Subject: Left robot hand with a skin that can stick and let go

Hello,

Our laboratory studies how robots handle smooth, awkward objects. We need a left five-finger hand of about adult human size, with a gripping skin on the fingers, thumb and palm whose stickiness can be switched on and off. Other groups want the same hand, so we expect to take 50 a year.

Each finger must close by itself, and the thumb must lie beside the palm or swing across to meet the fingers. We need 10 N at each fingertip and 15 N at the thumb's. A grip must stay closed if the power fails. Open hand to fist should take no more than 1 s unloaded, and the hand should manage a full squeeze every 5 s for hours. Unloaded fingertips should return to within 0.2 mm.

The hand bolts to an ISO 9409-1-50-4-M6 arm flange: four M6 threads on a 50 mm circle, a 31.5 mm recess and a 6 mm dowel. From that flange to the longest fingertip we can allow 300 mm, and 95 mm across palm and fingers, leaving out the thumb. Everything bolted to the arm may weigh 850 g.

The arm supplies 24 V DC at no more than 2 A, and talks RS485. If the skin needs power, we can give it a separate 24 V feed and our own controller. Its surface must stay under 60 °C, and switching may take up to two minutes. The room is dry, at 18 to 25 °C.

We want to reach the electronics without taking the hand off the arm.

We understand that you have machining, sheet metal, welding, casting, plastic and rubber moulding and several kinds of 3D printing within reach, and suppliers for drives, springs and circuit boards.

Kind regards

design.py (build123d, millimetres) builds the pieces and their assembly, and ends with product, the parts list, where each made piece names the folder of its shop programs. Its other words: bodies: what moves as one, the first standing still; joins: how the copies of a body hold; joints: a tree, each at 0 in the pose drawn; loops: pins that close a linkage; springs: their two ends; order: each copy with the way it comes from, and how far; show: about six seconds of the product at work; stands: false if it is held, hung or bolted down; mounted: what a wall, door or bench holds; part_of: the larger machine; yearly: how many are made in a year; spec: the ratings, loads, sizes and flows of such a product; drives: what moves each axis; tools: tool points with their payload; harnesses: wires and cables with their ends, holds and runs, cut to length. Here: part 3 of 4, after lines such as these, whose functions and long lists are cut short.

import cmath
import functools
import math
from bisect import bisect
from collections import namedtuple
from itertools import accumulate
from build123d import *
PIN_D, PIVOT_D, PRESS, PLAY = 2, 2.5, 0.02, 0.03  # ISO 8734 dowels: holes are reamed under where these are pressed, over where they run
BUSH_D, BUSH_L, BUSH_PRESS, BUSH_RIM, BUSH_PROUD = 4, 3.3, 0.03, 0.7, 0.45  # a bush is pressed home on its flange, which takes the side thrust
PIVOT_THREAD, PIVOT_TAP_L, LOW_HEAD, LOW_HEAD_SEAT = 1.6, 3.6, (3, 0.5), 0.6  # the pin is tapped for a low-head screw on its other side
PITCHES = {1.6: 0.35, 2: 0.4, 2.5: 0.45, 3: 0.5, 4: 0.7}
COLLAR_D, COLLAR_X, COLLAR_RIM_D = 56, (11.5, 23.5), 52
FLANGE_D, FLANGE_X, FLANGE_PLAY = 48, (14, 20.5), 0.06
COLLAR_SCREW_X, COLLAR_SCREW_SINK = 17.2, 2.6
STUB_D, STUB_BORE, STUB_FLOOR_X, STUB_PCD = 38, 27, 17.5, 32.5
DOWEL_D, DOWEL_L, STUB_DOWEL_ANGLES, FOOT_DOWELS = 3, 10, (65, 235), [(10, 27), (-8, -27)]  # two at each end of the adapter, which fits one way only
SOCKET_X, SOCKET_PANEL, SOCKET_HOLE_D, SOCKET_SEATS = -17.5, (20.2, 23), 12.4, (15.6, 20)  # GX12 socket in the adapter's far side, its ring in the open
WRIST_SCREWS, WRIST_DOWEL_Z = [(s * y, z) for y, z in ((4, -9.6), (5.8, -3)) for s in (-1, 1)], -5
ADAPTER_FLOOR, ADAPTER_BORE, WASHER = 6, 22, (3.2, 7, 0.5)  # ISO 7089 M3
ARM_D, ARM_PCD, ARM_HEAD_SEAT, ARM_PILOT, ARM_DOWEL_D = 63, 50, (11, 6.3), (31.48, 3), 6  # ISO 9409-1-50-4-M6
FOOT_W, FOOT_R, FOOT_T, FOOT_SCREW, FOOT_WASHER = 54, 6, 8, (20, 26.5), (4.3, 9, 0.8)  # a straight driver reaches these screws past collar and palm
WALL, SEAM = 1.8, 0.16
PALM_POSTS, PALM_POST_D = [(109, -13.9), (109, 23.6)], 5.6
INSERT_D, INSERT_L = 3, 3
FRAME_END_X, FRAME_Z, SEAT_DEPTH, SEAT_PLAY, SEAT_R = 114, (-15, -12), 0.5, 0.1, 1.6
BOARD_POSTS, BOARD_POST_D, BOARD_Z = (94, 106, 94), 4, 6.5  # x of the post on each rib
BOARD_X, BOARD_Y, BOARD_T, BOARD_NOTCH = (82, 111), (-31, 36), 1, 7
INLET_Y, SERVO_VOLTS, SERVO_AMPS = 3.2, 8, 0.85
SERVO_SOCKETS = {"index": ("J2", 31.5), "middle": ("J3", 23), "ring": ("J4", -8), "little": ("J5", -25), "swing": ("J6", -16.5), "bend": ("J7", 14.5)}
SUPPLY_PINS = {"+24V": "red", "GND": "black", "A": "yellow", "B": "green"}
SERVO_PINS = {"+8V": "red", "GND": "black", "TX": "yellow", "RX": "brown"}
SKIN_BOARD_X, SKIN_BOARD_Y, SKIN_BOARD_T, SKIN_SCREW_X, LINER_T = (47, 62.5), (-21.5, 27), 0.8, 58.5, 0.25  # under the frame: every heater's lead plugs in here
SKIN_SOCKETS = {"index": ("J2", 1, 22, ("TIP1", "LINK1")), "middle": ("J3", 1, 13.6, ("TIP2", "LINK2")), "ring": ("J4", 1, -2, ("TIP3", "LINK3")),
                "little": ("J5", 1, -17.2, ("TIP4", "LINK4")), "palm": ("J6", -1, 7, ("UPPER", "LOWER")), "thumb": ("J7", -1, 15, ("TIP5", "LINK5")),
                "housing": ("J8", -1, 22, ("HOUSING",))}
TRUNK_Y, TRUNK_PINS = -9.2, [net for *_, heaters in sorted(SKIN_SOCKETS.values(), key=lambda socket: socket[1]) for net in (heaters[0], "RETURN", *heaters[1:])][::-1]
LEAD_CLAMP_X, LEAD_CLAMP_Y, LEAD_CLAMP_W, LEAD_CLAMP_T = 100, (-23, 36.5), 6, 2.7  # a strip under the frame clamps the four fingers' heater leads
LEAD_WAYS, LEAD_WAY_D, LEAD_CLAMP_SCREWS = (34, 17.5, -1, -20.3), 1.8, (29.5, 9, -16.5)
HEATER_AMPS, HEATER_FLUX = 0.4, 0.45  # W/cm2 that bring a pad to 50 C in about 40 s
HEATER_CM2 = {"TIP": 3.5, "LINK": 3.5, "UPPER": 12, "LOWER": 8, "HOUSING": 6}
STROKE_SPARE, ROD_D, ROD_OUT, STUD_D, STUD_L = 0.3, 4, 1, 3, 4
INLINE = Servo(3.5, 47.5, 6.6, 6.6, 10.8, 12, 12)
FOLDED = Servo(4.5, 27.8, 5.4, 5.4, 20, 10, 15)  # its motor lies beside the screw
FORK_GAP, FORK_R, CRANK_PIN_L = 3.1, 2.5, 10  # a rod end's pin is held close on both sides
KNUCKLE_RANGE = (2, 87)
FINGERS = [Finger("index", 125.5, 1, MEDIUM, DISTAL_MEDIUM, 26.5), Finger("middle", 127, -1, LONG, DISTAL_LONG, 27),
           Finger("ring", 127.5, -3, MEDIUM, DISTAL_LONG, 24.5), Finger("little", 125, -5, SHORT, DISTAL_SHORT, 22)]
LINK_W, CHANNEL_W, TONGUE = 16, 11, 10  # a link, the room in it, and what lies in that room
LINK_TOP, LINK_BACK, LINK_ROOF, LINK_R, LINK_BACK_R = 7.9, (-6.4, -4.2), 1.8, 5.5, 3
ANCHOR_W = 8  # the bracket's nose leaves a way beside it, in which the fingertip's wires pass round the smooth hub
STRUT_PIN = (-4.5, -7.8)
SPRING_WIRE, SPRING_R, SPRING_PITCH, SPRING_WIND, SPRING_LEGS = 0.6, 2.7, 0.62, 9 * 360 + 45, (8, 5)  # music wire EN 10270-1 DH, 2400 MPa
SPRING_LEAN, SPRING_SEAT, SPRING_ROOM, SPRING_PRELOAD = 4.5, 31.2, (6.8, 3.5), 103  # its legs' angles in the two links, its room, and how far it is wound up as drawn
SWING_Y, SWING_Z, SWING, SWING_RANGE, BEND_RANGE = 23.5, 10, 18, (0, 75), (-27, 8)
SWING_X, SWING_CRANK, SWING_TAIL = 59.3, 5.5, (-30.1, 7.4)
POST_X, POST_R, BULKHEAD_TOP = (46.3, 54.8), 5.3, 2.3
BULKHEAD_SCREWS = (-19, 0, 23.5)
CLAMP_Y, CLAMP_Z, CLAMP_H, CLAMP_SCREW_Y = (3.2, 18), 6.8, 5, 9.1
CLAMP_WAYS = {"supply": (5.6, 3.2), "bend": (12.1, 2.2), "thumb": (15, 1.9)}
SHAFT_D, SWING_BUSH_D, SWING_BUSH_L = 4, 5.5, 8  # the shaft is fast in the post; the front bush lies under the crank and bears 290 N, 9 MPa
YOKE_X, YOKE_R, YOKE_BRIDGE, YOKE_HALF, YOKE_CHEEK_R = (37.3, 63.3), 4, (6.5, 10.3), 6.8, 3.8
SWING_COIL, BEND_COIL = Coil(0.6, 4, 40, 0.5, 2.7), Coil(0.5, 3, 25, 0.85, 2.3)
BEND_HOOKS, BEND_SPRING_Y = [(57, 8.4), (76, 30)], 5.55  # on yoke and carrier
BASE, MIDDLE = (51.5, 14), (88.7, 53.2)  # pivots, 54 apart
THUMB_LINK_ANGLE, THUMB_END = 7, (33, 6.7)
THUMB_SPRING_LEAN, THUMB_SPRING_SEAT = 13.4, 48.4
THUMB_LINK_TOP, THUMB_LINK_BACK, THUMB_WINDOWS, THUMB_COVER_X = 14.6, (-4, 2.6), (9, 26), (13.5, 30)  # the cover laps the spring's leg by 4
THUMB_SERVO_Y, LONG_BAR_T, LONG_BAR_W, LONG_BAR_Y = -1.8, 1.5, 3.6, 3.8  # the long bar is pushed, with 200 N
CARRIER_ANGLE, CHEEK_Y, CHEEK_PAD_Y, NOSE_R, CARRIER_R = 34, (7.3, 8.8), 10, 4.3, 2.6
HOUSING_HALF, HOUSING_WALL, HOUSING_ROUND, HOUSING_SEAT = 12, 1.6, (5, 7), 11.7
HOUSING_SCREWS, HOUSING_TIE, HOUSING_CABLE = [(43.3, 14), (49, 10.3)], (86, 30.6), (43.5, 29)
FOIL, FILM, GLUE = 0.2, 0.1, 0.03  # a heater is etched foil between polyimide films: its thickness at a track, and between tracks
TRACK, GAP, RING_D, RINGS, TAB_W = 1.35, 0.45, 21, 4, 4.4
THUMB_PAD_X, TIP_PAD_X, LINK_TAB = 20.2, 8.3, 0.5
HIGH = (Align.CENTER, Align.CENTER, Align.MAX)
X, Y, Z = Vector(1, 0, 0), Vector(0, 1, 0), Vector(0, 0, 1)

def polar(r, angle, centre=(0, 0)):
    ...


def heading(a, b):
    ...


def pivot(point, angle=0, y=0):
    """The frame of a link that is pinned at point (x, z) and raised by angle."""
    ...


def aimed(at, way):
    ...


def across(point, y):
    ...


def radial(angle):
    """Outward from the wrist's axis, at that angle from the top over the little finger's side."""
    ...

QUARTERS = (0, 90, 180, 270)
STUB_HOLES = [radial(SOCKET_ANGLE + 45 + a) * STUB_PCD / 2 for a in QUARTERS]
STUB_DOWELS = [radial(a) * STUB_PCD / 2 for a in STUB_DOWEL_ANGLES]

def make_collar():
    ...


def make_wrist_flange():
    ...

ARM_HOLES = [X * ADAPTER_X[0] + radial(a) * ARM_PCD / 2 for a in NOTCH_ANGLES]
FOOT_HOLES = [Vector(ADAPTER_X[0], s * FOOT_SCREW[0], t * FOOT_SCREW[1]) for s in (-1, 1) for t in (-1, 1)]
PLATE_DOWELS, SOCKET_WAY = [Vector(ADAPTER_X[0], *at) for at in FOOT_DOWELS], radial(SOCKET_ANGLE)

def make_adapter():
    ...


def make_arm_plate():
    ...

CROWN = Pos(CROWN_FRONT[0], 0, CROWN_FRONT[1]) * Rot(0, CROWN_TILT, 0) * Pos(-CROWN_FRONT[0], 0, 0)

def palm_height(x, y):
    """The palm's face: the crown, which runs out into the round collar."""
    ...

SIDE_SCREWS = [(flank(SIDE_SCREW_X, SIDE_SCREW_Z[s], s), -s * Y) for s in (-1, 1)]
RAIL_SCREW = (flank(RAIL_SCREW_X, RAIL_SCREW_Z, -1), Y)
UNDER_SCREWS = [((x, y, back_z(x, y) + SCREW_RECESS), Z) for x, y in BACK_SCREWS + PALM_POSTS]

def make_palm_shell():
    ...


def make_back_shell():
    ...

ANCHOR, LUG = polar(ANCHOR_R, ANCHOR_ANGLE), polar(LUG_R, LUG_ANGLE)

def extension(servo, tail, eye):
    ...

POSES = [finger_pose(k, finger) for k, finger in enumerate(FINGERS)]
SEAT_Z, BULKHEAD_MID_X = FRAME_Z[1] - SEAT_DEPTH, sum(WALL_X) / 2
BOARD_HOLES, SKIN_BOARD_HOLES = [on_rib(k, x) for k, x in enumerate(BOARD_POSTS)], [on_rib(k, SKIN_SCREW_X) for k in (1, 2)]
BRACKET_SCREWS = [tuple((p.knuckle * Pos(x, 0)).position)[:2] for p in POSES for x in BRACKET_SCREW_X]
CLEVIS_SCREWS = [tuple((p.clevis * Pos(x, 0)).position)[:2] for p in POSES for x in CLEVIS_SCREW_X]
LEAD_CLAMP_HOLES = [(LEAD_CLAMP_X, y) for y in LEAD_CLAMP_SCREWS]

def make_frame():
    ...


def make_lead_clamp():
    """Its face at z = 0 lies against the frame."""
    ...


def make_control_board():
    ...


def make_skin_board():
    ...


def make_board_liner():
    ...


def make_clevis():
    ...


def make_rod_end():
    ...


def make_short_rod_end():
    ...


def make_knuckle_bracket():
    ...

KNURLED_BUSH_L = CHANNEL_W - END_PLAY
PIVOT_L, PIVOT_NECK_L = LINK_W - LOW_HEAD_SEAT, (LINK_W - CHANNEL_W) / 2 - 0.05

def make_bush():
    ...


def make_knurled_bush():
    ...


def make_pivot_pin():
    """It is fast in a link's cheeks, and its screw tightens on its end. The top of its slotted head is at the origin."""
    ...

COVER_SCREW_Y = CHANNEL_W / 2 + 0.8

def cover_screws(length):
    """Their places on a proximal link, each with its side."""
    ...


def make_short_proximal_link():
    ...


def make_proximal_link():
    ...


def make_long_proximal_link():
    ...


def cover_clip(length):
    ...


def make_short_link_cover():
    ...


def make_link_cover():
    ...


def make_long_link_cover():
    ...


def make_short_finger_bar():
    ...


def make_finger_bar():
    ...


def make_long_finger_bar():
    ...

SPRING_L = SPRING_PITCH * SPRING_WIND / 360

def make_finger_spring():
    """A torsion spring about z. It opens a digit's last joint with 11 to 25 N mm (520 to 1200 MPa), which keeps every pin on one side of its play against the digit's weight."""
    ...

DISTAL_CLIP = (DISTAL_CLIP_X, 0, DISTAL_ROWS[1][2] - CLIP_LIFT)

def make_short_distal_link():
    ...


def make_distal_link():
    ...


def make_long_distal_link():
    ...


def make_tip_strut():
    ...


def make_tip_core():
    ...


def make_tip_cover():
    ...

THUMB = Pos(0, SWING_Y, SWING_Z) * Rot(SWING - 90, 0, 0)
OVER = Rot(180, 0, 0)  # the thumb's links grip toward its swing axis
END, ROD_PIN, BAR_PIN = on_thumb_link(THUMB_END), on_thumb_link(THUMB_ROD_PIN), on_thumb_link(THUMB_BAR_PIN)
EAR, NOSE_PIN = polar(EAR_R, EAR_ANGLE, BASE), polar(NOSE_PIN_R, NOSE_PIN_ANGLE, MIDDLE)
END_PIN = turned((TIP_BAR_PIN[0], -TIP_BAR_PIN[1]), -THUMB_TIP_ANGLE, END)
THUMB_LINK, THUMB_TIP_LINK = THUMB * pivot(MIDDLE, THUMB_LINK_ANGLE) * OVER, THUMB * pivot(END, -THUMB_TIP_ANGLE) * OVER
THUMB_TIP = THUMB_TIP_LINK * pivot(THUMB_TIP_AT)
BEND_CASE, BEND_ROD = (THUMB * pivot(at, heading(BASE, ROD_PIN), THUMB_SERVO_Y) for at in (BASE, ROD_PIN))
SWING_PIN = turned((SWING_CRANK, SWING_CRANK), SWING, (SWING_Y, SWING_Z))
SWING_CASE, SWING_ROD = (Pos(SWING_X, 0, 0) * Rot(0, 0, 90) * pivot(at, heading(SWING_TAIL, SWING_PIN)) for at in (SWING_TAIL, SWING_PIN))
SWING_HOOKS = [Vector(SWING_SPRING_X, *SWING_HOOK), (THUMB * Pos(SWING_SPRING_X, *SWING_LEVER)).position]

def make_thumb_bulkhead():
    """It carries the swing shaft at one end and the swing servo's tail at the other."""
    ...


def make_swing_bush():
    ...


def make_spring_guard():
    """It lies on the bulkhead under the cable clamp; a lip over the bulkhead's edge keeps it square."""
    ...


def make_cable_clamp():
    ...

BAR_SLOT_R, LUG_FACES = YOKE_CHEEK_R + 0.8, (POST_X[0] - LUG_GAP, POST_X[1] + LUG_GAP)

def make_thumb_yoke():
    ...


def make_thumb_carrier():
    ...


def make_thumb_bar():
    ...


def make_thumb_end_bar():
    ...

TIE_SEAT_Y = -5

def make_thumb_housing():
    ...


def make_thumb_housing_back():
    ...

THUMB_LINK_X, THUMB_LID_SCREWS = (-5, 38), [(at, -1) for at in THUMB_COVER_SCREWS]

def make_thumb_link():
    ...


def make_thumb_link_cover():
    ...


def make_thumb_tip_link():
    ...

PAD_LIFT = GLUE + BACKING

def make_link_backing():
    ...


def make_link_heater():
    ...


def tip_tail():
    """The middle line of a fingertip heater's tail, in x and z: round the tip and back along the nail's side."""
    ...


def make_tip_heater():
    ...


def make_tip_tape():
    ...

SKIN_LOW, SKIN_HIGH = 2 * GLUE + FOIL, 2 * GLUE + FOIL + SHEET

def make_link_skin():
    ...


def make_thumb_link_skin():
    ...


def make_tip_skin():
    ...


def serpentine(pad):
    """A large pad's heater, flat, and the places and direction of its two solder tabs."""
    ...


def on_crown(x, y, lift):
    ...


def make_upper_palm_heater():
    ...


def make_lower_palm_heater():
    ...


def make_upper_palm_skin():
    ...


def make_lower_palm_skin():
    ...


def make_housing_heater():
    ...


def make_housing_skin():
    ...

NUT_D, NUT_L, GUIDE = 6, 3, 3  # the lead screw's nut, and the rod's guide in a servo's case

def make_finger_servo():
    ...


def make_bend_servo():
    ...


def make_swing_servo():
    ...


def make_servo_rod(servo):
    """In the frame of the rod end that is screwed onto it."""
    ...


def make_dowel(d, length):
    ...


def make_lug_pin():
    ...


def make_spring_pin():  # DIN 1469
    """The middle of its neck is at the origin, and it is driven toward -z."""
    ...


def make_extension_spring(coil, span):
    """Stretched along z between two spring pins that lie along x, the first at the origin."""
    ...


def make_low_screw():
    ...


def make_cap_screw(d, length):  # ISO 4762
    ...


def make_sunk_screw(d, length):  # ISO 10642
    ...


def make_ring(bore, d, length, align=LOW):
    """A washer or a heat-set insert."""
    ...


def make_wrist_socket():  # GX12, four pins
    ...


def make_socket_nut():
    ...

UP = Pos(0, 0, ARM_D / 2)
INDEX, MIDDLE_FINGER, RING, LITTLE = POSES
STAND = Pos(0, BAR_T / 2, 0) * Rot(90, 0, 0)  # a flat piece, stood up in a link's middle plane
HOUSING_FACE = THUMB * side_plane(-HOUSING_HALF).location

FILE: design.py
LINK_PADS = [frame * Pos(0, 0, PAD_LIFT) * Rot(0, 0, 180)
             for frame in [p.proximal * Pos(f.size.pad, 0, LINK_TOP) for p, f in zip(POSES, FINGERS)] + [THUMB_LINK * Pos(THUMB_PAD_X, 0, THUMB_LINK_TOP)]]
TIPS = [p.tip for p in POSES] + [THUMB_TIP]
BUSHED = [(p.knuckle, TONGUE / 2) for p in POSES] + [(THUMB * pivot(BASE), YOKE_HALF), (THUMB * pivot(MIDDLE), TONGUE / 2)]
COVERED = [(p.proximal, cover_screws(f.size.proximal)) for p, f in zip(POSES, FINGERS)] + [(THUMB_LINK, THUMB_LID_SCREWS)]
PIVOTED = [(p.proximal, 1) for p in POSES] + [(p.middle, -1) for p in POSES] + [(THUMB * pivot(MIDDLE), 1), (THUMB * pivot(END), 1)]
SPRUNG = [p.middle * pivot((0, 0), SPRING_LEAN) for p in POSES] + [THUMB_LINK * pivot(THUMB_END, THUMB_SPRING_LEAN)]
SKIN_BOARD = Pos(0, 0, FRAME_Z[0] - LINER_T) * OVER
SOCKET, SOCKET_NUT = (Plane(origin=X * SOCKET_X + SOCKET_WAY * r, x_dir=X, z_dir=SOCKET_WAY).location for r in SOCKET_PANEL)
BEND_SPRING = [Vector(across(at, BEND_SPRING_Y)) for at in BEND_HOOKS]


def pinned(frame, point, length, y=0):
    """The place of a dowel that lies across a link, its middle at y."""
    return UP * frame * aimed(across(point, y - length / 2), Y)


def bushed(frame, half=TONGUE / 2):
    return [UP * frame * aimed((0, s * (half + BUSH_PROUD), 0), -s * Y) for s in (-1, 1)]


def screwed(at, along):
    return UP * aimed(at, -along)


def stretched(hooks, along):
    """The place of a spring between two pins that lie along that direction."""
    return Plane(origin=hooks[0], x_dir=along, z_dir=hooks[1] - hooks[0]).location


if __name__ == "__main__":
    bracket, clevis, bush, pivot_pin, low_screw = make_knuckle_bracket(), make_clevis(), make_bush(), make_pivot_pin(), make_low_screw()
    knurled_bush, swing_bush, lug_pin, backing = make_knurled_bush(), make_swing_bush(), make_lug_pin(), make_link_backing()
    proximal, cover, finger_bar, long_distal = make_proximal_link(), make_link_cover(), make_finger_bar(), make_long_distal_link()
    spring, strut, core, tip_cover, spring_pin = make_finger_spring(), make_tip_strut(), make_tip_core(), make_tip_cover(), make_spring_pin()
    link_heater, tip_heater, skin, tip_skin = make_link_heater(), make_tip_heater(), make_link_skin(), make_tip_skin()
    finger_servo, finger_rod, thumb_rod = make_finger_servo(), make_servo_rod(INLINE), make_servo_rod(FOLDED)
    rod_end, short_rod_end, tape = make_rod_end(), make_short_rod_end(), make_tip_tape()
    dowel, cap_screw, sunk_screw, ring = (functools.cache(f) for f in (make_dowel, make_cap_screw, make_sunk_screw, make_ring))
    assembly = Compound(children=[
        UP * make_frame(),  # Frame-1
        UP * make_wrist_flange(),  # Wrist flange-1
        UP * make_collar(),  # Collar-1
        UP * make_adapter(),  # Adapter-1
        UP * make_arm_plate(),  # Arm plate-1
        *[screwed(at - X * ARM_HEAD_SEAT[1], -X) * cap_screw(6, 10) for at in ARM_HOLES],  # Arm screw
        *[screwed(at + X * FOOT_T, -X) * ring(*FOOT_WASHER) for at in FOOT_HOLES],  # Foot washer
        *[screwed(at + X * (FOOT_T + FOOT_WASHER[2]), -X) * cap_screw(4, 16) for at in FOOT_HOLES],  # Foot screw
        UP * make_palm_shell(),  # Palm shell-1
        UP * make_back_shell(),  # Back shell-1
        UP * Pos(0, 0, BOARD_Z) * make_control_board(),  # Control board-1
        UP * SKIN_BOARD * make_skin_board(),  # Skin board-1
        UP * SKIN_BOARD * Pos(0, 0, -LINER_T) * make_board_liner(),  # Board liner-1
        *[screwed((*at, FRAME_Z[0] - LINER_T - SKIN_BOARD_T), Z) * cap_screw(2, 4) for at in SKIN_BOARD_HOLES],  # Skin board screw
        UP * Pos(0, 0, FRAME_Z[0]) * make_lead_clamp(),  # Lead clamp-1
        *[screwed((*at, FRAME_Z[0] - LEAD_CLAMP_T), Z) * sunk_screw(2, 6) for at in LEAD_CLAMP_HOLES],  # Lead clamp screw
        UP * SOCKET * make_wrist_socket(),  # Wrist socket-1
        UP * SOCKET_NUT * make_socket_nut(),  # Socket nut-1
        *[UP * aimed(at - X * DOWEL_L / 2, X) * dowel(DOWEL_D, DOWEL_L) for at in STUB_DOWELS + PLATE_DOWELS],  # Adapter dowel
        UP * aimed((FLANGE_X[1] - 2.5, 0, WRIST_DOWEL_Z), X) * dowel(PIVOT_D, 8),  # Wrist dowel-1
        *[screwed((STUB_FLOOR_X, *at), X) * cap_screw(3, 10) for at in WRIST_SCREWS],  # Wrist screw
        *[screwed(at - X * ADAPTER_FLOOR, X) * ring(*WASHER) for at in STUB_HOLES],  # Adapter washer
        *[screwed(at - X * (ADAPTER_FLOOR + WASHER[2]), X) * cap_screw(3, 12) for at in STUB_HOLES],  # Adapter screw
        *[screwed(X * COLLAR_SCREW_X + radial(a) * (COLLAR_D / 2 - COLLAR_SCREW_SINK), -radial(a)) * cap_screw(2.5, 6) for a in QUARTERS],  # Collar screw
        *[screwed(*place) * sunk_screw(2, 12) for place in SIDE_SCREWS],  # Rear shell screw
        *[screwed(*place) * sunk_screw(2, 8) for place in UNDER_SCREWS[:2]],  # Back shell screw
        *[screwed(*place) * sunk_screw(2, 12) for place in UNDER_SCREWS[2:]],  # Front shell screw
        screwed(*RAIL_SCREW) * sunk_screw(2, 8),  # Rail screw-1
        *[screwed((*at, FRAME_Z[1]), Z) * ring(2, INSERT_D, INSERT_L, HIGH) for at in PALM_POSTS],  # Insert
        *[screwed((*at, BOARD_Z + BOARD_T), -Z) * cap_screw(2, 5) for at in BOARD_HOLES],  # Board screw
        *[UP * p.knuckle * bracket for p in POSES],  # Knuckle bracket
        *[screwed((*at, FRAME_Z[0]), Z) * sunk_screw(2.5, 6) for at in BRACKET_SCREWS],  # Bracket screw
        *[UP * p.clevis * clevis for p in POSES],  # Clevis
        *[screwed((*at, FRAME_Z[0]), Z) * sunk_screw(2.5, 6) for at in CLEVIS_SCREWS],  # Clevis screw
        *[pinned(frame, (0, 0), 8) * dowel(PIVOT_D, 8) for frame in [p.clevis for p in POSES] + [SWING_CASE]],  # Tail pin
        *[UP * p.case * finger_servo for p in POSES],  # Finger servo
        *[UP * p.rod * finger_rod for p in POSES],  # Finger servo rod
        *[UP * p.rod * short_rod_end for p in POSES],  # Short rod end
        *[UP * frame * rod_end for frame in (SWING_ROD, BEND_ROD)],  # Rod end
        *[UP * p.proximal * proximal for p in (INDEX, RING)],  # Proximal link
        UP * MIDDLE_FINGER.proximal * make_long_proximal_link(),  # Long proximal link-1
        UP * LITTLE.proximal * make_short_proximal_link(),  # Short proximal link-1
        *[UP * p.proximal * cover for p in (INDEX, RING)],  # Link cover
        UP * MIDDLE_FINGER.proximal * make_long_link_cover(),  # Long link cover-1
        UP * LITTLE.proximal * make_short_link_cover(),  # Short link cover-1
        *[UP * frame * aimed(across(at, s * COVER_SCREW_Y), s * Y) * cap_screw(1.6, 4) for frame, screws in COVERED for at, s in screws],  # Cover screw
        *[UP * p.bar * STAND * finger_bar for p in (INDEX, RING)],  # Finger bar
        UP * MIDDLE_FINGER.bar * STAND * make_long_finger_bar(),  # Long finger bar-1
        UP * LITTLE.bar * STAND * make_short_finger_bar(),  # Short finger bar-1
        UP * INDEX.distal * make_distal_link(),  # Distal link-1
        *[UP * p.distal * long_distal for p in (MIDDLE_FINGER, RING)],  # Long distal link
        UP * LITTLE.distal * make_short_distal_link(),  # Short distal link-1
        *[place * bush for seat in BUSHED for place in bushed(*seat)],  # Bush
        *[pinned(frame, (0, 0), KNURLED_BUSH_L) * knurled_bush for frame in [p.distal for p in POSES] + [THUMB * pivot(END)]],  # Knurled bush
        *[UP * frame * Plane(origin=(0, s * LINK_W / 2, 0), x_dir=X, z_dir=-s * Y).location * pivot_pin for frame, s in PIVOTED],  # Pivot pin
        *[UP * frame * aimed((0, s * (LINK_W / 2 - PIVOT_L), 0), -s * Y) * low_screw for frame, s in PIVOTED],  # Pivot screw
        *[pinned(frame, (0, 0), CRANK_PIN_L) * dowel(PIVOT_D, CRANK_PIN_L) for frame in [p.rod for p in POSES] + [BEND_ROD]],  # Crank pin
        *[pinned(p.knuckle, ANCHOR, ANCHOR_W, (ANCHOR_W - TONGUE) / 2) * dowel(PIN_D, ANCHOR_W) for p in POSES],  # Anchor pin
        *[pinned(frame, at, 8) * lug_pin for frame, at in [(p.distal, LUG) for p in POSES] + [(THUMB, END_PIN)]],  # Lug pin
        *[UP * frame * pivot((0, 0), -90) * Rot(90, 0, 0) * spring for frame in SPRUNG],  # Finger spring
        *[UP * p.tip * STAND * strut for p in POSES],  # Tip strut
        *[pinned(p.tip, STRUT_PIN, 12) * dowel(PIN_D, 12) for p in POSES],  # Strut pin
        *[UP * p.tip * core for p in POSES],  # Tip core
        *[UP * frame * tip_cover for frame in TIPS],  # Tip cover
        *[UP * frame * tape for frame in TIPS],  # Tip tape
        UP * make_thumb_bulkhead(),  # Thumb bulkhead-1
        *[screwed((BULKHEAD_MID_X, y, FRAME_Z[0]), Z) * sunk_screw(3, 16) for y in BULKHEAD_SCREWS],  # Bulkhead screw
        *[UP * THUMB * aimed(X * x, way) * Pos(0, 0, -BUSH_PROUD) * swing_bush for x, way in zip(LUG_FACES, (-X, X))],  # Swing bush
        UP * make_spring_guard(),  # Spring guard-1
        UP * Pos(0, 0, CLAMP_Z) * make_cable_clamp(),  # Cable clamp-1
        screwed((BULKHEAD_MID_X, CLAMP_SCREW_Y, CLAMP_Z + CLAMP_H), -Z) * cap_screw(2, 10),  # Clamp screw-1
        UP * THUMB * aimed(X * YOKE_X[0], X) * dowel(SHAFT_D, 26),  # Swing shaft-1
        *[UP * aimed(at, way) * spring_pin for at, way in zip(SWING_HOOKS, (-X, X))],  # Spring pin
        *[UP * THUMB * aimed(at, way) * spring_pin for at, way in zip(BEND_SPRING, (Y, -Y))],  # Spring pin
        UP * stretched(SWING_HOOKS, X) * make_extension_spring(SWING_COIL, math.dist(*SWING_HOOKS)),  # Swing spring-1
        UP * THUMB * stretched(BEND_SPRING, Y) * make_extension_spring(BEND_COIL, math.dist(*BEND_HOOKS)),  # Bend spring-1
        UP * THUMB * make_thumb_yoke(),  # Thumb yoke-1
        UP * SWING_CASE * make_swing_servo(),  # Swing servo-1
        UP * SWING_ROD * thumb_rod,  # Swing servo rod-1
        pinned(SWING_ROD, (0, 0), 8) * dowel(PIVOT_D, 8),  # Swing pin-1
        UP * BEND_CASE * make_bend_servo(),  # Bend servo-1
        UP * BEND_ROD * thumb_rod,  # Bend servo rod-1
        UP * THUMB * pivot(BASE, CARRIER_ANGLE) * make_thumb_carrier(),  # Thumb carrier-1
        pinned(THUMB, BASE, 2 * CHEEK_PAD_Y) * dowel(PIVOT_D, 2 * CHEEK_PAD_Y),  # Base pin-1
        UP * THUMB * make_thumb_housing(),  # Thumb housing-1
        UP * THUMB * make_thumb_housing_back(),  # Thumb housing back-1
        *[UP * THUMB * aimed(across(at, s * HOUSING_SEAT), s * Y) * sunk_screw(2, 4) for s in (-1, 1) for at in HOUSING_SCREWS],  # Housing screw
        UP * THUMB * aimed(across(HOUSING_TIE, TIE_SEAT_Y), -Y) * cap_screw(2, 8),  # Tie screw-1
        UP * THUMB * aimed(across(HOUSING_TIE, 0), -Y) * ring(2, INSERT_D, INSERT_L, HIGH),  # Insert-3
        UP * THUMB * pivot(EAR, heading(EAR, BAR_PIN), LONG_BAR_Y + LONG_BAR_T) * Rot(90, 0, 0) * make_thumb_bar(),  # Thumb bar-1
        UP * THUMB * pivot(NOSE_PIN, heading(NOSE_PIN, END_PIN)) * STAND * make_thumb_end_bar(),  # Thumb end bar-1
        pinned(THUMB, EAR, 6, YOKE_HALF - 3) * dowel(PIN_D, 6),  # Ear pin-1
        pinned(THUMB, NOSE_PIN, 8, 4 - TONGUE / 2) * dowel(PIN_D, 8),  # Bar pin-1
        pinned(THUMB, BAR_PIN, LINK_W) * dowel(PIN_D, LINK_W),  # Link pin-1
        UP * THUMB_LINK * make_thumb_link(),  # Thumb link-1
        UP * THUMB_LINK * make_thumb_link_cover(),  # Thumb link cover-1
        UP * THUMB_TIP_LINK * make_thumb_tip_link(),  # Thumb tip link-1
        *[UP * frame * backing for frame in LINK_PADS],  # Link backing
        *[UP * frame * link_heater for frame in LINK_PADS],  # Link heater
        *[UP * frame * Pos(-0.5, 0, 0) * skin for frame in LINK_PADS[:4]],  # Link skin
        UP * LINK_PADS[4] * Pos(-0.5, 0, 0) * make_thumb_link_skin(),  # Thumb link skin-1
        *[UP * frame * Pos(TIP_PAD_X, 0, 0) * tip_heater for frame in TIPS],  # Tip heater
        *[UP * frame * Pos(TIP_PAD_X, 0, 0) * tip_skin for frame in TIPS],  # Tip skin
        UP * CROWN * make_upper_palm_heater(),  # Upper palm heater-1
        UP * CROWN * make_upper_palm_skin(),  # Upper palm skin-1
        UP * CROWN * make_lower_palm_heater(),  # Lower palm heater-1
        UP * CROWN * make_lower_palm_skin(),  # Lower palm skin-1
        UP * HOUSING_FACE * Pos(0, 0, GLUE) * make_housing_heater(),  # Housing heater-1
        UP * HOUSING_FACE * Pos(0, 0, SKIN_LOW) * make_housing_skin(),  # Housing skin-1
    ])


# ================================================================ product
def point(frame, *at):
    return list((UP * frame * Pos(*at)).position)


def way(frame, direction):
    return list((frame * Pos(direction)).position - frame.position)


def copies(name, *numbers):
    return [f"{name}-{n}" for n in numbers]


def made(material, finish, *names, **words):
    return {name: {"folder": name.lower().replace(" ", "_"), "material": material, "finish": finish, **words} for name in names}


def hardened(d, length):
    return {"bought": f"hardened dowel pin {d} m6 x {length}, steel, ISO 8734", "material": "hardened steel, 60 HRC", "finish": "ground steel",
            "grams": round(0.0062 * d * d * length, 2)}


MOTOR_OHMS, MOTOR_WATTS, GEARING = 1.2, 1.5, 0.28  # the winding; the heat that its case sheds without end; efficiency of gearhead and self-locking screw
RATED_AMPS, PEAK_AMPS = math.sqrt(MOTOR_WATTS / MOTOR_OHMS), 2.34  # without end, and at the force cut-off
# The driver chops, and draws no more than SERVO_AMPS: peak thrust at a standstill takes 2.34 A x 2.34 A x 1.2 ohm / 8 V = 0.82 A. Free speed is reached without load only.
# The tip forces of 10 and 15 N are peaks. A servo gives more than its rated thrust for SQUEEZE_S at most; then its motor goes off and its screw holds the grip.
# Such a squeeze leaves 2 J at most in the winding, so that the hand may grip every 2 s without end. A thermistor on each motor stops it at CUT_OUT_C.
SQUEEZE_S, CUT_OUT_C = 0.3, 80
WHOLE_FINGER = 2.08
AXES = {"Finger servo": (7.7, 5.3, 260 / WHOLE_FINGER), "Swing servo": (7.3, 6.05, 107), "Bend servo": (15.2, 13.3, 76)}  # mean and least lever in mm, degrees a second


def rod_speed(name):
    return AXES[name][0] * math.radians(AXES[name][2])


def thrust(name, amps):
    return 1000 * GEARING * SERVO_VOLTS * amps / rod_speed(name)


def drive(joint, name, n=1):
    """Its torques are those at the end of the range, where the lever is least."""
    rated, peak = (round(thrust(name, amps) * AXES[name][1] / 1000, 2) for amps in (RATED_AMPS, PEAK_AMPS))
    return {"joint": joint, "by": [f"{name}-{n}", f"{name} rod-{n}"], "rated": rated, "peak": peak, "speed": round(AXES[name][2]),
            "brake": True}  # there is none, but the lead screw locks itself


def servo_unit(name, servo, kind, grams):
    unit = (f"micro linear servo actuator, {kind}, {SERVO_VOLTS} V {SERVO_AMPS} A, {thrust(name, RATED_AMPS):.0f} N continuous, "
            f"{thrust(name, PEAK_AMPS):.0f} N peak for {SQUEEZE_S} s at {(RATED_AMPS / PEAK_AMPS) ** 2:.0%} duty, {rod_speed(name):.0f} mm/s free, stroke {servo.stroke}, "
            f"self-locking, with position and force sensors, stall timer and thermal cut-out at {CUT_OUT_C} C")
    stud = {"male": True, "d": STUD_D, "pitch": PITCHES[STUD_D], "from": [-servo.rod_end, 0, 0], "to": [STUD_L - servo.rod_end, 0, 0]}
    return {name: {"bought": unit, "material": "aluminium", "finish": "#1c1c1e paint", "grams": grams - 2},
            f"{name} rod": {"bought": unit, "material": "stainless steel", "finish": "stainless steel", "grams": 2, "threads": [stud]}}


def film_heater(kind):
    cm2, watts = HEATER_CM2[kind], HEATER_FLUX * HEATER_CM2[kind]
    return {"bought": f"polyimide film heater with flex tails, etched nickel-iron foil, {watts / HEATER_AMPS ** 2:.0f} ohm, {watts / HEATER_AMPS:.1f} V {watts:.1f} W, "
                      "its track a resistance thermometer", "material": "polyimide", "finish": "#dd7a2a plastic", "grams": round(0.03 * cm2, 2), "flexible": True}


def extension_spring(coil):
    return {"bought": f"extension spring with two loops, wire {coil.wire}, {coil.d} across, free length {coil.free}, {coil.rate} N/mm, initial tension {coil.tension} N",
            "material": "stainless spring steel 301", "finish": "stainless steel", "grams": round(0.017 * coil.wire * (coil.d - coil.wire) * coil.free, 1), "flexible": True}


def hinge(name, on, moves, frame, at=(0, 0), axis=-Y, **words):
    return {"name": name, "type": "hinge", "on": on, "moves": moves, "at": point(frame, *across(at, 0)), "axis": way(frame, axis), **words}


def stroke(name, frame, servo, out):
    return {"name": f"{name} stroke", "type": "slide", "on": f"{name} servo", "moves": f"{name} rod", "at": point(frame, servo.tail + servo.length - GUIDE / 2, 0, 0),
            "axis": way(frame, X), "range": [-out, servo.stroke - out]}


def loop(a, b, frame, at=(0, 0), y=0):
    return {"between": [a, b], "at": point(frame, *across(at, y)), "axis": way(frame, Y)}


def torsion(n, a, b):
    return {"copy": f"Finger spring-{n}", "from": [a, point(SPRUNG[n - 1], -SPRING_LEGS[0], SPRING_L / 2, -SPRING_R)],
            "to": [b, point(SPRUNG[n - 1] * pivot((0, 0), SPRING_WIND), SPRING_LEGS[1], -SPRING_L / 2, -SPRING_R)]}


def put(names, frame=None, direction=None, travel=25):
    step = {"put": [names] if isinstance(names, str) else names}
    return step if frame is None else {**step, "from": way(frame, direction), "travel": travel}


HAND = Location()
BLACK = "#141416 plastic"
pieces = {
    **made("aluminium 6061-T6", "aluminium", "Frame", "Wrist flange", "Collar", "Knuckle bracket", "Clevis", "Proximal link", "Long proximal link",
           "Short proximal link", "Thumb bulkhead", "Thumb yoke", "Thumb link", "Arm plate", "Tip strut"),
    **made("aluminium 7075-T6", "aluminium", "Thumb carrier"),
    **made("PA12", "#101012 paint", "Palm shell", "Back shell"),
    **made("PA12", BLACK, "Distal link", "Long distal link", "Short distal link", "Tip core", "Thumb housing", "Thumb housing back", "Thumb tip link"),
    **made("PA12", "#c4c5c7 plastic", "Link cover", "Long link cover", "Short link cover", "Thumb link cover"),
    **made("PA12", BLACK, "Cable clamp", "Spring guard", "Lead clamp"), **made("PET", BLACK, "Board liner"),
    **made("foam", "#c9641e plastic", "Link backing"),  # polyurethane foam tape, 0.07 W/m K, with adhesive on both faces
    **made("resin", "#e6e3d3 plastic", "Adapter"),
    # Shape memory urethane acrylate, glassy under 29 C and rubbery from 50 C. It is printed and its pillars' tips are polished
    **made("resin", "clear", "Link skin", "Thumb link skin", "Tip skin", "Upper palm skin", "Lower palm skin", "Housing skin"),
    **made("stainless steel 304", "stainless steel", "Finger bar", "Long finger bar", "Short finger bar", "Thumb bar", "Thumb end bar"),
    **made("phosphor bronze", "nickel", "Rod end", "Short rod end"),
    **made("alloy steel 42CrMo4", "nickel", "Pivot pin"),
    **made("spring steel", "blackened steel", "Finger spring", flexible=True),
    **made("phosphor bronze", "bronze", "Bush", "Knurled bush", "Swing bush"),
    **made("rubber NBR", "black rubber", "Tip cover"),
    **made("FR4", "black", "Control board", "Skin board"),
    **servo_unit("Finger servo", INLINE, "in-line", 23), **servo_unit("Swing servo", FOLDED, "folded, eye along the case", 23),
    **servo_unit("Bend servo", FOLDED, "folded, eye across the case", 23),
    "Link heater": film_heater("LINK"), "Tip heater": film_heater("TIP"), "Housing heater": film_heater("HOUSING"),
    "Upper palm heater": film_heater("UPPER"), "Lower palm heater": film_heater("LOWER"),
    "Tip tape": {"bought": "polyester tape 7 wide, adhesive on both faces", "material": "PET", "finish": "#c9cace plastic", "grams": 0.03, "flexible": True},
    "Swing spring": extension_spring(SWING_COIL), "Bend spring": extension_spring(BEND_COIL),
    "Spring pin": {"bought": "grooved pin with neck 2 x 6, steel, DIN 1469", "material": "mild steel", "finish": "zinc steel", "grams": 0.13},
    "Wrist socket": {"bought": "GX12 panel socket, 4 pins, 125 V, 5 A", "material": "zinc alloy, nickel plated", "finish": "nickel", "grams": 6.2,
                     "threads": [{"male": True, "d": 12, "pitch": 1, "from": [0, 0, 0], "to": [0, 0, 9.5]}]},
    "Socket nut": {"bought": "panel nut M12 x 1", "material": "brass, nickel plated", "finish": "nickel", "grams": 1,
                   "threads": [{"male": False, "d": 12, "pitch": 1, "from": [0, 0, 0], "to": [0, 0, 2]}]},
    "Lug pin": {"bought": "hinge pin 2 x 8, knurled at one end, hardened steel", "material": "hardened steel, 50 HRC", "finish": "ground steel", "grams": 0.2},
    "Wrist dowel": hardened(PIVOT_D, 8), "Tail pin": hardened(PIVOT_D, 8), "Base pin": hardened(PIVOT_D, 2 * CHEEK_PAD_Y), "Swing shaft": hardened(SHAFT_D, 26),
    "Crank pin": hardened(PIVOT_D, CRANK_PIN_L), "Swing pin": hardened(PIVOT_D, 8), "Adapter dowel": hardened(DOWEL_D, DOWEL_L),
    "Link pin": hardened(PIN_D, LINK_W), "Strut pin": hardened(PIN_D, 12), "Anchor pin": hardened(PIN_D, ANCHOR_W), "Bar pin": hardened(PIN_D, 8), "Ear pin": hardened(PIN_D, 6),
    "Wrist screw": {"bought": "ISO4762 M3x10"}, "Adapter screw": {"bought": "ISO4762 M3x12"}, "Collar screw": {"bought": "ISO4762 M2.5x6", "finish": "stainless steel"},
    "Board screw": {"bought": "ISO4762 M2x5"}, "Clamp screw": {"bought": "ISO4762 M2x10"}, "Lead clamp screw": {"bought": "ISO10642 M2x6"}, "Adapter washer": {"bought": "ISO7089 M3"},
    "Arm screw": {"bought": "ISO4762 M6x10", "hosted": True}, "Foot screw": {"bought": "ISO4762 M4x16"}, "Foot washer": {"bought": "ISO7089 M4"},
    "Pivot screw": {"bought": "ultra low head socket screw M1.6 x 3, head 3 x 0.5", "material": "stainless steel", "finish": "stainless steel", "grams": 0.07,
                    "threads": [{"male": True, "d": PIVOT_THREAD, "pitch": PITCHES[PIVOT_THREAD], "from": [0, 0, 0], "to": [0, 0, -3]}]},
    "Cover screw": {"bought": "thread-forming screw for plastics 1.6 x 4, socket head", "material": "stainless steel", "finish": "stainless steel", "grams": 0.1,
                    "threads": [{"male": True, "d": 1.6, "pitch": -0.64, "from": [0, 0, 0], "to": [0, 0, -4]}]},
    "Tie screw": {"bought": "ISO4762 M2x8", "finish": "blackened steel"}, "Housing screw": {"bought": "ISO10642 M2x4", "finish": "blackened steel"},
    "Rear shell screw": {"bought": "ISO10642 M2x12", "finish": "blackened steel"}, "Front shell screw": {"bought": "ISO10642 M2x12", "finish": "blackened steel"},
    "Rail screw": {"bought": "ISO10642 M2x8", "finish": "blackened steel"}, "Bracket screw": {"bought": "ISO10642 M2.5x6"},
    "Clevis screw": {"bought": "ISO10642 M2.5x6"}, "Bulkhead screw": {"bought": "ISO10642 M3x16"}, "Skin board screw": {"bought": "ISO4762 M2x4"},
    "Back shell screw": {"bought": "ISO10642 M2x8", "finish": "blackened steel"},
    "Insert": {"bought": "INSERT M2x3"},
}
pieces["Pivot pin"]["threads"] = [{"male": False, "d": PIVOT_THREAD, "pitch": PITCHES[PIVOT_THREAD], "from": [0, 0, PIVOT_L], "to": [0, 0, PIVOT_L - PIVOT_TAP_L]}]

# Screws in metal and the rod ends go in with medium thread locker. Bushes are pressed in over a mandrel, which keeps their bore; pins are greased
bodies, joins, joints, loops, drives, tools, springs, finger_steps = {"palm": []}, [], [], [], [], [], [], []

FINGER_PIECES = [("Proximal link-1", "Link cover-1", "Finger bar-1", "Distal link-1"), ("Long proximal link-1", "Long link cover-1", "Long finger bar-1", "Long distal link-1"),
                 ("Proximal link-2", "Link cover-2", "Finger bar-2", "Long distal link-2"), ("Short proximal link-1", "Short link cover-1", "Short finger bar-1", "Short distal link-1")]
for n, (finger, p, (link, lid, coupler, distal)) in enumerate(zip(FINGERS, POSES, FINGER_PIECES), 1):
    f = finger.name
    own = lambda *names: [f"{name}-{n}" for name in names]
    knuckle_bushes, lid_screws = copies("Bush", 2 * n - 1, 2 * n), copies("Cover screw", 3 * n - 2, 3 * n - 1, 3 * n)
    bodies |= {
        f"{f} proximal": [link, lid, *lid_screws, *copies("Pivot pin", n, n + 4), *copies("Pivot screw", n, n + 4), *own("Crank pin", "Finger spring", "Link backing", "Link heater", "Link skin")],
        f"{f} distal": [distal, *own("Knurled bush", "Lug pin", "Tip strut", "Strut pin", "Tip core", "Tip cover", "Tip tape", "Tip heater", "Tip skin")],
        f"{f} bar": [coupler], f"{f} servo": own("Finger servo"), f"{f} rod": own("Finger servo rod", "Short rod end"),
    }
    joins += [*([b, f"Knuckle bracket-{n}", "press"] for b in knuckle_bushes), [f"Knurled bush-{n}", distal, "press"],
              [*own("Anchor pin", "Knuckle bracket"), "press"], [*own("Tail pin", "Clevis"), "press"], *([c, link, "press"] for c in own("Crank pin") + copies("Pivot pin", n, n + 4)),
              [f"Lug pin-{n}", distal, "press"], [f"Strut pin-{n}", distal, "press"], [*own("Strut pin", "Tip strut"), "press"],
              [*own("Tip strut", "Tip core"), "glue"], [*own("Tip cover", "Tip core"), "glue"], [*own("Tip heater", "Tip cover"), "glue"],
              [*own("Tip skin", "Tip heater"), "glue"], [f"Link backing-{n}", link, "glue"], [*own("Link heater", "Link backing"), "glue"],
              [*own("Link skin", "Link heater"), "glue"], [f"Link skin-{n}", link, "glue"], [*own("Tip tape", "Tip cover"), "glue"]]
    joints += [hinge(f"{f} knuckle", "palm", f"{f} proximal", p.knuckle, range=[end - finger.bend for end in KNUCKLE_RANGE]),
               hinge(f"{f} middle joint", f"{f} proximal", f"{f} distal", p.distal), hinge(f"{f} bar pivot", "palm", f"{f} bar", p.bar),
               hinge(f"{f} servo tail", "palm", f"{f} servo", p.case), stroke(f, p.case, INLINE, p.stroke)]
    loops += [loop(f"{f} bar", f"{f} distal", p.distal, LUG), loop(f"{f} rod", f"{f} proximal", p.rod)]
    drives.append(drive(f"{f} knuckle", "Finger servo", n))
    tools.append({"on": f"Tip skin-{n}", "at": point(p.tip, TIP_PAD_X, 0, SKIN_HIGH), "payload_kg": 1})
    springs.append(torsion(n, f"{f} proximal", f"{f} distal"))
    finger_steps += [
        {"group": f"{f} tip", "steps": [
            put(distal), put(f"Finger spring-{n}", p.distal, -X), put(f"Knurled bush-{n}", p.distal, -Y),
            put(f"Tip strut-{n}", p.tip, X), put(f"Strut pin-{n}", p.tip, Y), put(f"Tip core-{n}", p.tip, X), put(f"Tip cover-{n}", p.tip, X, 30),
            put(f"Tip tape-{n}", p.tip, -Z), put(f"Tip heater-{n}", p.tip, X, 35), put(f"Tip skin-{n}", p.tip, Z), put(coupler, p.bar, -X), put(f"Lug pin-{n}", p.distal, -Y)]},
        {"group": f"{f} drive", "steps": [
            put(own("Finger servo", "Finger servo rod")), put(f"Short rod end-{n}", p.rod, X), put(f"Clevis-{n}", p.clevis, -X), put(f"Tail pin-{n}", p.clevis, Y)]},
        {"group": f"{f} finger", "steps": [
            put(f"Knuckle bracket-{n}"), put(knuckle_bushes[0], p.knuckle, -Y), put(knuckle_bushes[1], p.knuckle, Y), put(f"@{f} tip", p.bar, X),
            put(f"Anchor pin-{n}", p.knuckle, -Y), put(link, p.proximal, Z - X * 0.6, 40), put(f"Pivot pin-{n}", p.knuckle, Y), put(f"Pivot screw-{n}", p.knuckle, -Y),
            put(f"Pivot pin-{n + 4}", p.knuckle, -Y), put(f"Pivot screw-{n + 4}", p.knuckle, Y),
            put(lid, p.proximal, -Z), put(lid_screws[0], p.knuckle, -Y), put(lid_screws[1:], p.knuckle, Y), put(f"@{f} drive", p.rod, -X, 40),
            put(f"Crank pin-{n}", p.knuckle, Y), put(f"Link backing-{n}", p.proximal, Z), put(f"Link heater-{n}", p.proximal, Z), put(f"Link skin-{n}", p.proximal, Z)]},
        put(f"@{f} finger", HAND, Z, 90), put(copies("Bracket screw", 2 * n - 1, 2 * n) + copies("Clevis screw", 2 * n - 1, 2 * n), HAND, -Z),
    ]

bodies |= {
    "yoke": ["Thumb yoke-1", "Swing pin-1", "Ear pin-1", *copies("Bush", 9, 10), *copies("Swing bush", 1, 2), *copies("Spring pin", 2, 3), "Bend spring-1"],
    "swing servo": ["Swing servo-1"], "swing rod": ["Swing servo rod-1", "Rod end-1"], "bend servo": ["Bend servo-1"], "bend rod": ["Bend servo rod-1", "Rod end-2"],
    "thumb base": ["Thumb carrier-1", "Base pin-1", "Bar pin-1", "Spring pin-4", *copies("Bush", 11, 12), "Thumb housing-1",
                   "Thumb housing back-1", *copies("Housing screw", 1, 2, 3, 4), "Tie screw-1", "Insert-3", "Housing heater-1", "Housing skin-1"],
    "thumb link": ["Thumb link-1", "Thumb link cover-1", *copies("Cover screw", 13, 14), *copies("Pivot pin", 9, 10), *copies("Pivot screw", 9, 10),
                   "Crank pin-5", "Link pin-1", "Finger spring-5", "Link backing-5", "Link heater-5", "Thumb link skin-1"],
    "thumb tip": ["Thumb tip link-1", "Knurled bush-5", "Lug pin-5", "Tip cover-5", "Tip tape-5", "Tip heater-5", "Tip skin-5"],
    "thumb bar": ["Thumb bar-1"], "thumb end bar": ["Thumb end bar-1"],
}
joins += [
    *([c, "Thumb yoke-1", "press"] for c in ["Swing pin-1", "Ear pin-1", *copies("Bush", 9, 10), *copies("Swing bush", 1, 2), *copies("Spring pin", 2, 3)]),
    *([c, "Thumb carrier-1", "press"] for c in ["Base pin-1", "Bar pin-1", "Spring pin-4", *copies("Bush", 11, 12)]),
    *([c, "Thumb link-1", "press"] for c in ["Crank pin-5", "Link pin-1", *copies("Pivot pin", 9, 10)]),
    *([c, "Thumb tip link-1", "press"] for c in ["Lug pin-5", "Knurled bush-5"]),
    *([c, "Thumb bulkhead-1", "press"] for c in ["Tail pin-5", "Swing shaft-1", "Spring pin-1"]), ["Wrist dowel-1", "Frame-1", "press"],
    *([c, "Wrist flange-1", "press"] for c in copies("Adapter dowel", 1, 2)), *([c, "Arm plate-1", "press"] for c in copies("Adapter dowel", 3, 4)),
    *([c, "Palm shell-1", "press"] for c in copies("Insert", 1, 2)), ["Insert-3", "Thumb housing back-1", "press"],  # knurled, and melted in
    *([a, b, "glue"] for a, b in [("Link backing-5", "Thumb link-1"), ("Link heater-5", "Link backing-5"), ("Thumb link skin-1", "Link heater-5"), ("Thumb link skin-1", "Thumb link-1"),
                                  ("Tip cover-5", "Thumb tip link-1"), ("Tip heater-5", "Tip cover-5"), ("Tip skin-5", "Tip heater-5"), ("Tip tape-5", "Tip cover-5"),
                                  ("Housing heater-1", "Thumb housing-1"), ("Housing skin-1", "Housing heater-1"),
                                  ("Upper palm heater-1", "Palm shell-1"), ("Upper palm skin-1", "Upper palm heater-1"),
                                  ("Lower palm heater-1", "Palm shell-1"), ("Lower palm skin-1", "Lower palm heater-1")]),
]
joints += [
    hinge("thumb swing", "palm", "yoke", THUMB, (sum(POST_X) / 2, 0), X, range=list(SWING_RANGE)),
    hinge("swing servo tail", "palm", "swing servo", SWING_CASE), stroke("swing", SWING_CASE, FOLDED, extension(FOLDED, SWING_TAIL, SWING_PIN)),
    hinge("thumb bend", "yoke", "thumb base", THUMB, BASE, Y, range=list(BEND_RANGE)),
    hinge("thumb middle joint", "thumb base", "thumb link", THUMB, MIDDLE, Y), hinge("thumb end joint", "thumb link", "thumb tip", THUMB, END, Y),
    hinge("thumb bar pivot", "yoke", "thumb bar", THUMB * Pos(0, LONG_BAR_Y + LONG_BAR_T / 2, 0), EAR, Y),
    hinge("thumb end bar pivot", "thumb base", "thumb end bar", THUMB, NOSE_PIN, Y),
    hinge("bend servo tail", "thumb base", "bend servo", BEND_CASE), stroke("bend", BEND_CASE, FOLDED, extension(FOLDED, BASE, ROD_PIN)),
]
loops += [loop("swing rod", "yoke", SWING_ROD), loop("bend rod", "thumb link", BEND_ROD),
          loop("thumb bar", "thumb link", THUMB, BAR_PIN, LONG_BAR_Y + LONG_BAR_T / 2), loop("thumb end bar", "thumb tip", THUMB, END_PIN)]
springs += [torsion(5, "thumb link", "thumb tip"),
            {"copy": "Swing spring-1", "from": ["palm", point(HAND, *SWING_HOOKS[0])], "to": ["yoke", point(HAND, *SWING_HOOKS[1])]},
            {"copy": "Bend spring-1", "from": ["yoke", point(THUMB, *BEND_SPRING[0])], "to": ["thumb base", point(THUMB, *BEND_SPRING[1])]}]
drives += [drive("thumb swing", "Swing servo"), drive("thumb bend", "Bend servo")]
tools.append({"on": "Tip skin-5", "at": point(THUMB_TIP, TIP_PAD_X, 0, SKIN_HIGH), "payload_kg": 1.5})

order = [
    put("Frame-1"), put("Wrist dowel-1", HAND, -X), *finger_steps,
    {"group": "thumb tip", "steps": [
        put("Thumb tip link-1"), put("Finger spring-5", THUMB_TIP_LINK, -X), put("Knurled bush-5", THUMB, -Y), put("Tip cover-5", THUMB_TIP, X, 30),
        put("Tip tape-5", THUMB_TIP, -Z), put("Tip heater-5", THUMB_TIP, X, 35), put("Tip skin-5", THUMB_TIP, Z), put("Thumb end bar-1", THUMB, -X), put("Lug pin-5", THUMB, -Y)]},
    {"group": "bend drive", "steps": [put(["Bend servo-1", "Bend servo rod-1"]), put("Rod end-2", BEND_ROD, X)]},
    {"group": "swing drive", "steps": [put(["Swing servo-1", "Swing servo rod-1"]), put("Rod end-1", SWING_ROD, X)]},
    {"group": "yoke", "steps": [
        put("Thumb yoke-1"), put("Bush-9", THUMB, -Y), put(["Bush-10", "Spring pin-3"], THUMB, Y), put("Spring pin-2", THUMB, -X),
        *({"put": [f"Swing bush-{n}"], "path": [way(THUMB, inward * (SWING_BUSH_L + 0.2)), way(THUMB, -Z * 15)]} for n, inward in ((1, X), (2, -X))),  # drawn in by a bolt
        put("Thumb bar-1", THUMB, Z), put("Ear pin-1", THUMB, Y)]},
    {"group": "housing back", "steps": [put("Thumb housing back-1"), put("Insert-3", THUMB, -Y)]},
    {"group": "thumb", "steps": [
        put("Thumb carrier-1"), put("Bush-11", THUMB, -Y), put(["Bush-12", "Spring pin-4"], THUMB, Y), put("@thumb tip", THUMB, X), put("Bar pin-1", THUMB, -Y),
        {"put": ["Bend spring-1"], "path": [way(THUMB, -Y * 3), way(BEND_CASE, -X * 50)]},  # its other loop is drawn onto the yoke's pin with a hook
        put("@bend drive", BEND_CASE, -X, 70), put("@yoke", BEND_CASE, -X, 70), put("Base pin-1", THUMB, Y),
        {"put": ["Thumb link-1"], "path": [way(THUMB, (-4, 0, -16)), way(THUMB, (10, 0, -10))]},
        put(copies("Pivot pin", 9, 10) + ["Crank pin-5", "Link pin-1"], THUMB, Y), put(copies("Pivot screw", 9, 10), THUMB, -Y),
        put("Thumb link cover-1", THUMB_LINK, -Z), put(copies("Cover screw", 13, 14), THUMB, Y),
        put("Link backing-5", THUMB_LINK, Z), put("Link heater-5", THUMB_LINK, Z), put("Thumb link skin-1", THUMB_LINK, Z),
        put("@housing back", THUMB, Y), put(copies("Housing screw", 3, 4), THUMB, Y)]},
    {"group": "thumb unit", "steps": [
        put("Thumb bulkhead-1"), put("Spring pin-1", HAND, -X), put("@thumb", THUMB, Z), put("Swing shaft-1", HAND, X, 30), put("Swing spring-1", HAND, -X, 2),
        put("@swing drive", HAND, Z - Y * 0.5, 40), put(["Tail pin-5", "Swing pin-1"], HAND, X)]},
    put("@thumb unit", HAND, Z, 60), put(copies("Bulkhead screw", 1, 2, 3), HAND, -Z), put("Spring guard-1", HAND, Z),
    {"group": "wrist flange", "steps": [put("Wrist flange-1"), put(copies("Adapter dowel", 1, 2), HAND, -X)]},
    put("@wrist flange", HAND, -X), put(copies("Wrist screw", 1, 2, 3, 4), HAND, -X, 35),
    put("Board liner-1", HAND, -Z), put("Skin board-1", HAND, -Z), put(copies("Skin board screw", 1, 2), HAND, -Z),
    put("Lead clamp-1", HAND, -Z), put(copies("Lead clamp screw", 1, 2, 3), HAND, -Z),
    put("Control board-1", HAND, Z, 15), put(copies("Board screw", 1, 2, 3), HAND, Z), put("Cable clamp-1", HAND, Z), put("Clamp screw-1", HAND, Z),
    {"group": "palm shell", "steps": [put("Palm shell-1"), put(copies("Insert", 1, 2), HAND, -Z), put(["Upper palm heater-1", "Lower palm heater-1"], HAND, Z),
                                      put(["Upper palm skin-1", "Lower palm skin-1"], HAND, Z)]},
    put("@palm shell", HAND, Z, 60), put("Rail screw-1", HAND, -Y), put("Rear shell screw-2", HAND, Y),
    {"group": "housing front", "steps": [put("Thumb housing-1"), put("Housing heater-1", THUMB, -Y), put("Housing skin-1", THUMB, -Y)]},
    put("@housing front", THUMB, -Y), put(copies("Housing screw", 1, 2) + ["Tie screw-1"], THUMB, -Y),
    put("Back shell-1", HAND, -Z, 35), put(copies("Back shell screw", 1, 2) + copies("Front shell screw", 1, 2), HAND, -Z), put("Rear shell screw-1", HAND, -Y),
    put("Collar-1", HAND, -X, 30), *(put(f"Collar screw-{k}", HAND, radial(a)) for k, a in enumerate(QUARTERS, 1)),
    {"group": "socket", "steps": [put("Wrist socket-1")]},
    {"group": "adapter", "steps": [put("Adapter-1"), {"put": ["@socket"], "path": [way(HAND, SOCKET_WAY * -18), [-40, 0, 0]]}, put("Socket nut-1", HAND, SOCKET_WAY)]},
    put("@adapter", HAND, -X), put(copies("Adapter washer", 1, 2, 3, 4), HAND, -X, 50), put(copies("Adapter screw", 1, 2, 3, 4), HAND, -X, 50),
    {"group": "arm plate", "steps": [put("Arm plate-1"), put(copies("Adapter dowel", 3, 4), HAND, X), put(copies("Arm screw", 1, 2, 3, 4), HAND, X)]},
    put("@arm plate", HAND, -X),
    *({"put": copies(name, n, n + 2), "path": [[18, 0, 0], [0, 0, side * 30]]} for name in ("Foot washer", "Foot screw") for n, side in ((1, -1), (2, 1))),
]

# ================================================================ wiring
# 24 V, 2 A, and RS485: from the arm's supply through its stop relay to the wrist socket, and on through a plug pair in the adapter to J1. A TVS array guards A and B there.
# 8 V: each of two 3.5 A converters feeds three servos, 2.55 A with all three at their limit. Each servo's socket has a 1 A fuse.
# A servo holds its own motor driver and its position, force and temperature sensors, and talks on TX and RX.
# 3.3 V, 30 mA: for controller and transceiver. The servos' screws lock themselves, so a grip is held without current and there is no brake output.
# Heaters: the trunk plugs into the skin's controller on the arm, which has a 24 V rail of its own behind the stop relay: 13 channels limited to 0.4 A, 28 W in all.
# It reads each pad's temperature from the resistance of its track, holds it at 50 C, and drops its relay at 60 C.
# Each finger, the thumb, the housing's front half and the palm shell has its own lead to the skin board, and comes away once that is unplugged.
HEATER_WIRE = "AWG30 silicone"
LEAD_X, TAIL_JOINT_X, TAIL_TAPE_X = 14, 37, 45  # on a finger servo, from its tail pin
KNUCKLE_LOOP, MIDDLE_JOINT_RUN = 16, 43  # the tip's pair: its slack at the straight knuckle, and its length from clip to clip; 8 and 4 are left in the fist
TAIL_LOOP_X = 118  # a link heater's tail is formed to a hump there, which takes its slack
HEEL_WAY = (-0.6, 0, -1)  # the leads leave the thumb housing's heel toward the wrist, so that they pass behind the yoke when the thumb opens


def end(by, copy, frame, at, out, row=Y, **words):
    return {"on": copy, "by": by, "at": point(frame, *at), "out": way(frame, out), "row": way(frame, row), **words}


def passing(frame, at, along, **words):
    return {"at": point(frame, *at), "along": way(frame, along), **words}


def stuck(by, copy, frame, at, along, **words):
    return passing(frame, at, along, by=by, on=copy, **words)


def clamped(name):
    y, d = CLAMP_WAYS[name]
    return passing(HAND, (BULKHEAD_MID_X, y, CLAMP_Z + d / 2), X, by="Cable clamp-1", after="Clamp screw-1")


def run(a, length, b, frame=HAND, *through, **words):
    return {"via": [a, length, *(point(frame, *at) for at in through), b], **words}


def servo_nets(name):
    """Each socket has its own supply, behind its fuse."""
    return [f"{net}_{name.upper()}" if net[0] == "+" else net for net in SERVO_PINS]


def servo_lead(name, lead, runs, **more):
    return {"name": f"{name.capitalize()} servo lead", "after": "Board screw-1", "runs": runs, **more,
            "ends": {name: lead, "board": {"board": "Control board-1", "ref": SERVO_SOCKETS[name][0], "keyed": "all six sockets are one bus; a servo answers to its address"}},
            "wires": [[net, f"board.{k}", f"{name}.{k}", f"AWG28 silicone {colour}", SERVO_AMPS if k < 3 else 0.01]
                      for k, (net, colour) in enumerate(zip(servo_nets(name), SERVO_PINS.values()), 1)]}


def skin_nets(name):
    return [net for heater in SKIN_SOCKETS[name][3] for net in (heater, "RETURN")]


def heater_lead(name, after, plugged, pins, ends, holds, runs, **more):
    """It is laid on its sub-assembly, and plugged in later. pins: where its wires end, in the order of the plug's pins."""
    plug = {"board": "Skin board-1", "ref": SKIN_SOCKETS[name][0], "after": plugged, "keyed": "cut and taped to its own socket; all channels give the same current"}
    return {"name": f"{name.capitalize()} heater lead", "after": after, "ends": {"plug": plug, **ends}, "holds": holds, "runs": runs, **more,
            "wires": [[net, f"plug.{k}", pin, f"{HEATER_WIRE} black", HEATER_AMPS] for k, (net, pin) in enumerate(zip(skin_nets(name), pins), 1)]}


def digit_lead(name, n, after, joint, holds, runs):
    """A link heater's flex tail is one piece with it; wires go on from the joint at the tail's end."""
    ends = {"tip": end("solder", f"Tip heater-{n}", TIPS[n - 1] * Pos(TIP_PAD_X, 0, 0), tip_tail() @ 1, tip_tail() % 1, pitch=TAB_W / 2),
            "link": end("lead", f"Link heater-{n}", LINK_PADS[n - 1], (RING_D / 2 + LINK_TAB, 0, FOIL), X, pitch=1.5), "joint": joint}
    tail = {"kind": "FFC 2-way 1.5 pitch, polyimide flex, orange", "from": "link", "to": "joint",
            "cores": [[net, pin, pin, "orange", HEATER_AMPS] for net, pin in zip(skin_nets(name)[2:], "12")]}
    return heater_lead(name, after, "Skin board screw-1", ["tip.1", "tip.2", "joint.1", "joint.2"], ends, holds, runs, cables=[tail])


def finger_lead(n):
    """The tip's pair runs along the finger's back, with slack over both joints even in the fist; the link's pair goes down round the frame's edge to join it."""
    p, finger, (_, lid, _, distal) = POSES[n - 1], FINGERS[n - 1], FINGER_PIECES[n - 1]
    clip, top, side = cover_clip(finger.size.proximal), INLINE.height / 2, 4.2 if n > 1 else -4.2
    holds = {"distal": passing(p.distal, DISTAL_CLIP, -X, by=distal), "cover": passing(p.proximal, clip, -X, by=lid),
             "frame": passing(HAND, (LEAD_CLAMP_X, LEAD_WAYS[n - 1], FRAME_Z[0] - LEAD_WAY_D / 2), -X, by="Lead clamp-1", after="Lead clamp screw-1"),
             "tail": stuck("glue", f"Finger servo-{n}", p.case, (TAIL_TAPE_X, 0, top + 0.3), -X, row=way(p.case, Y)),
             "servo": stuck("tape", f"Finger servo-{n}", p.case, (TAIL_TAPE_X, side, top + 0.8), X)}
    runs = [run("tip", round(finger.distal - 12), "distal"), run("distal", MIDDLE_JOINT_RUN, "cover", p.middle, (1, 2, -12), cover="twisted"),
            run("cover", round(clip[0] + finger.x - LEAD_CLAMP_X + KNUCKLE_LOOP), "frame", p.knuckle, (12, clip[1], -12), (-4, clip[1], -7), cover="twisted"), run("frame", 38, "plug"),
            run("link", 45, "tail", p.knuckle, (1, 0, 11.6), (TAIL_LOOP_X - finger.x, 0, 20), (-15, 0, 12.5)), run("tail", TAIL_TAPE_X - TAIL_JOINT_X + 0.1, "joint"),
            run("joint", 22, "servo", p.case, (TAIL_JOINT_X - 5, side / 2, top + 0.8), (TAIL_JOINT_X - 2, 1.2 * side, top + 0.8)),
            run("servo", 48, "frame", p.knuckle, (-12, 1.5 * side, 7), (-9, 2 * side, -3))]
    return digit_lead(finger.name, n, f"Link skin-{n}", passing(p.case, (TAIL_JOINT_X, 0, top + 0.8), -X, by="strip", body=f"{finger.name} servo", row=way(p.case, Y)), holds, runs)


def trunk(name, ends, holds, runs, **more):
    size = lambda net: ("AWG28 silicone black", RETURN_AMPS) if net == "RETURN" else (f"{HEATER_WIRE} {'red' if 'LINK' in net else 'black'}", HEATER_AMPS)
    return {"name": name, "ends": ends, "holds": holds, "runs": runs, **more, "wires": [[net, *(f"{e}.{k}" for e in ends), *size(net)] for k, net in enumerate(TRUNK_PINS, 1)]}


def supply(name, after, ends, holds, runs):
    return {"name": name, "after": after, "ends": ends, "holds": holds, "runs": runs,
            "wires": [[net, *(f"{e}.{k}" for e in ends), f"AWG24 silicone {colour}", 2 if k < 3 else 0.05] for k, (net, colour) in enumerate(SUPPLY_PINS.items(), 1)]}


def pad_ends(name, pad, frame):
    _, tabs, angle = serpentine(pad)
    places = [on_crown(*at, 0.7).origin if frame is CROWN else (*at, 0.7) for at in tabs]
    return {f"{name} {pole}": end("solder", f"{name} heater-1", frame, at, (*polar(1, angle), 0), (*polar(1, angle + 90), 0)) for at, pole in zip(places, "AB")}


def lining(x, y, along, below=0.6):
    """A strip of tape inside the palm's face."""
    return stuck("tape", "Palm shell-1", HAND, (x, y, palm_height(x, y) - WALL - below), along)
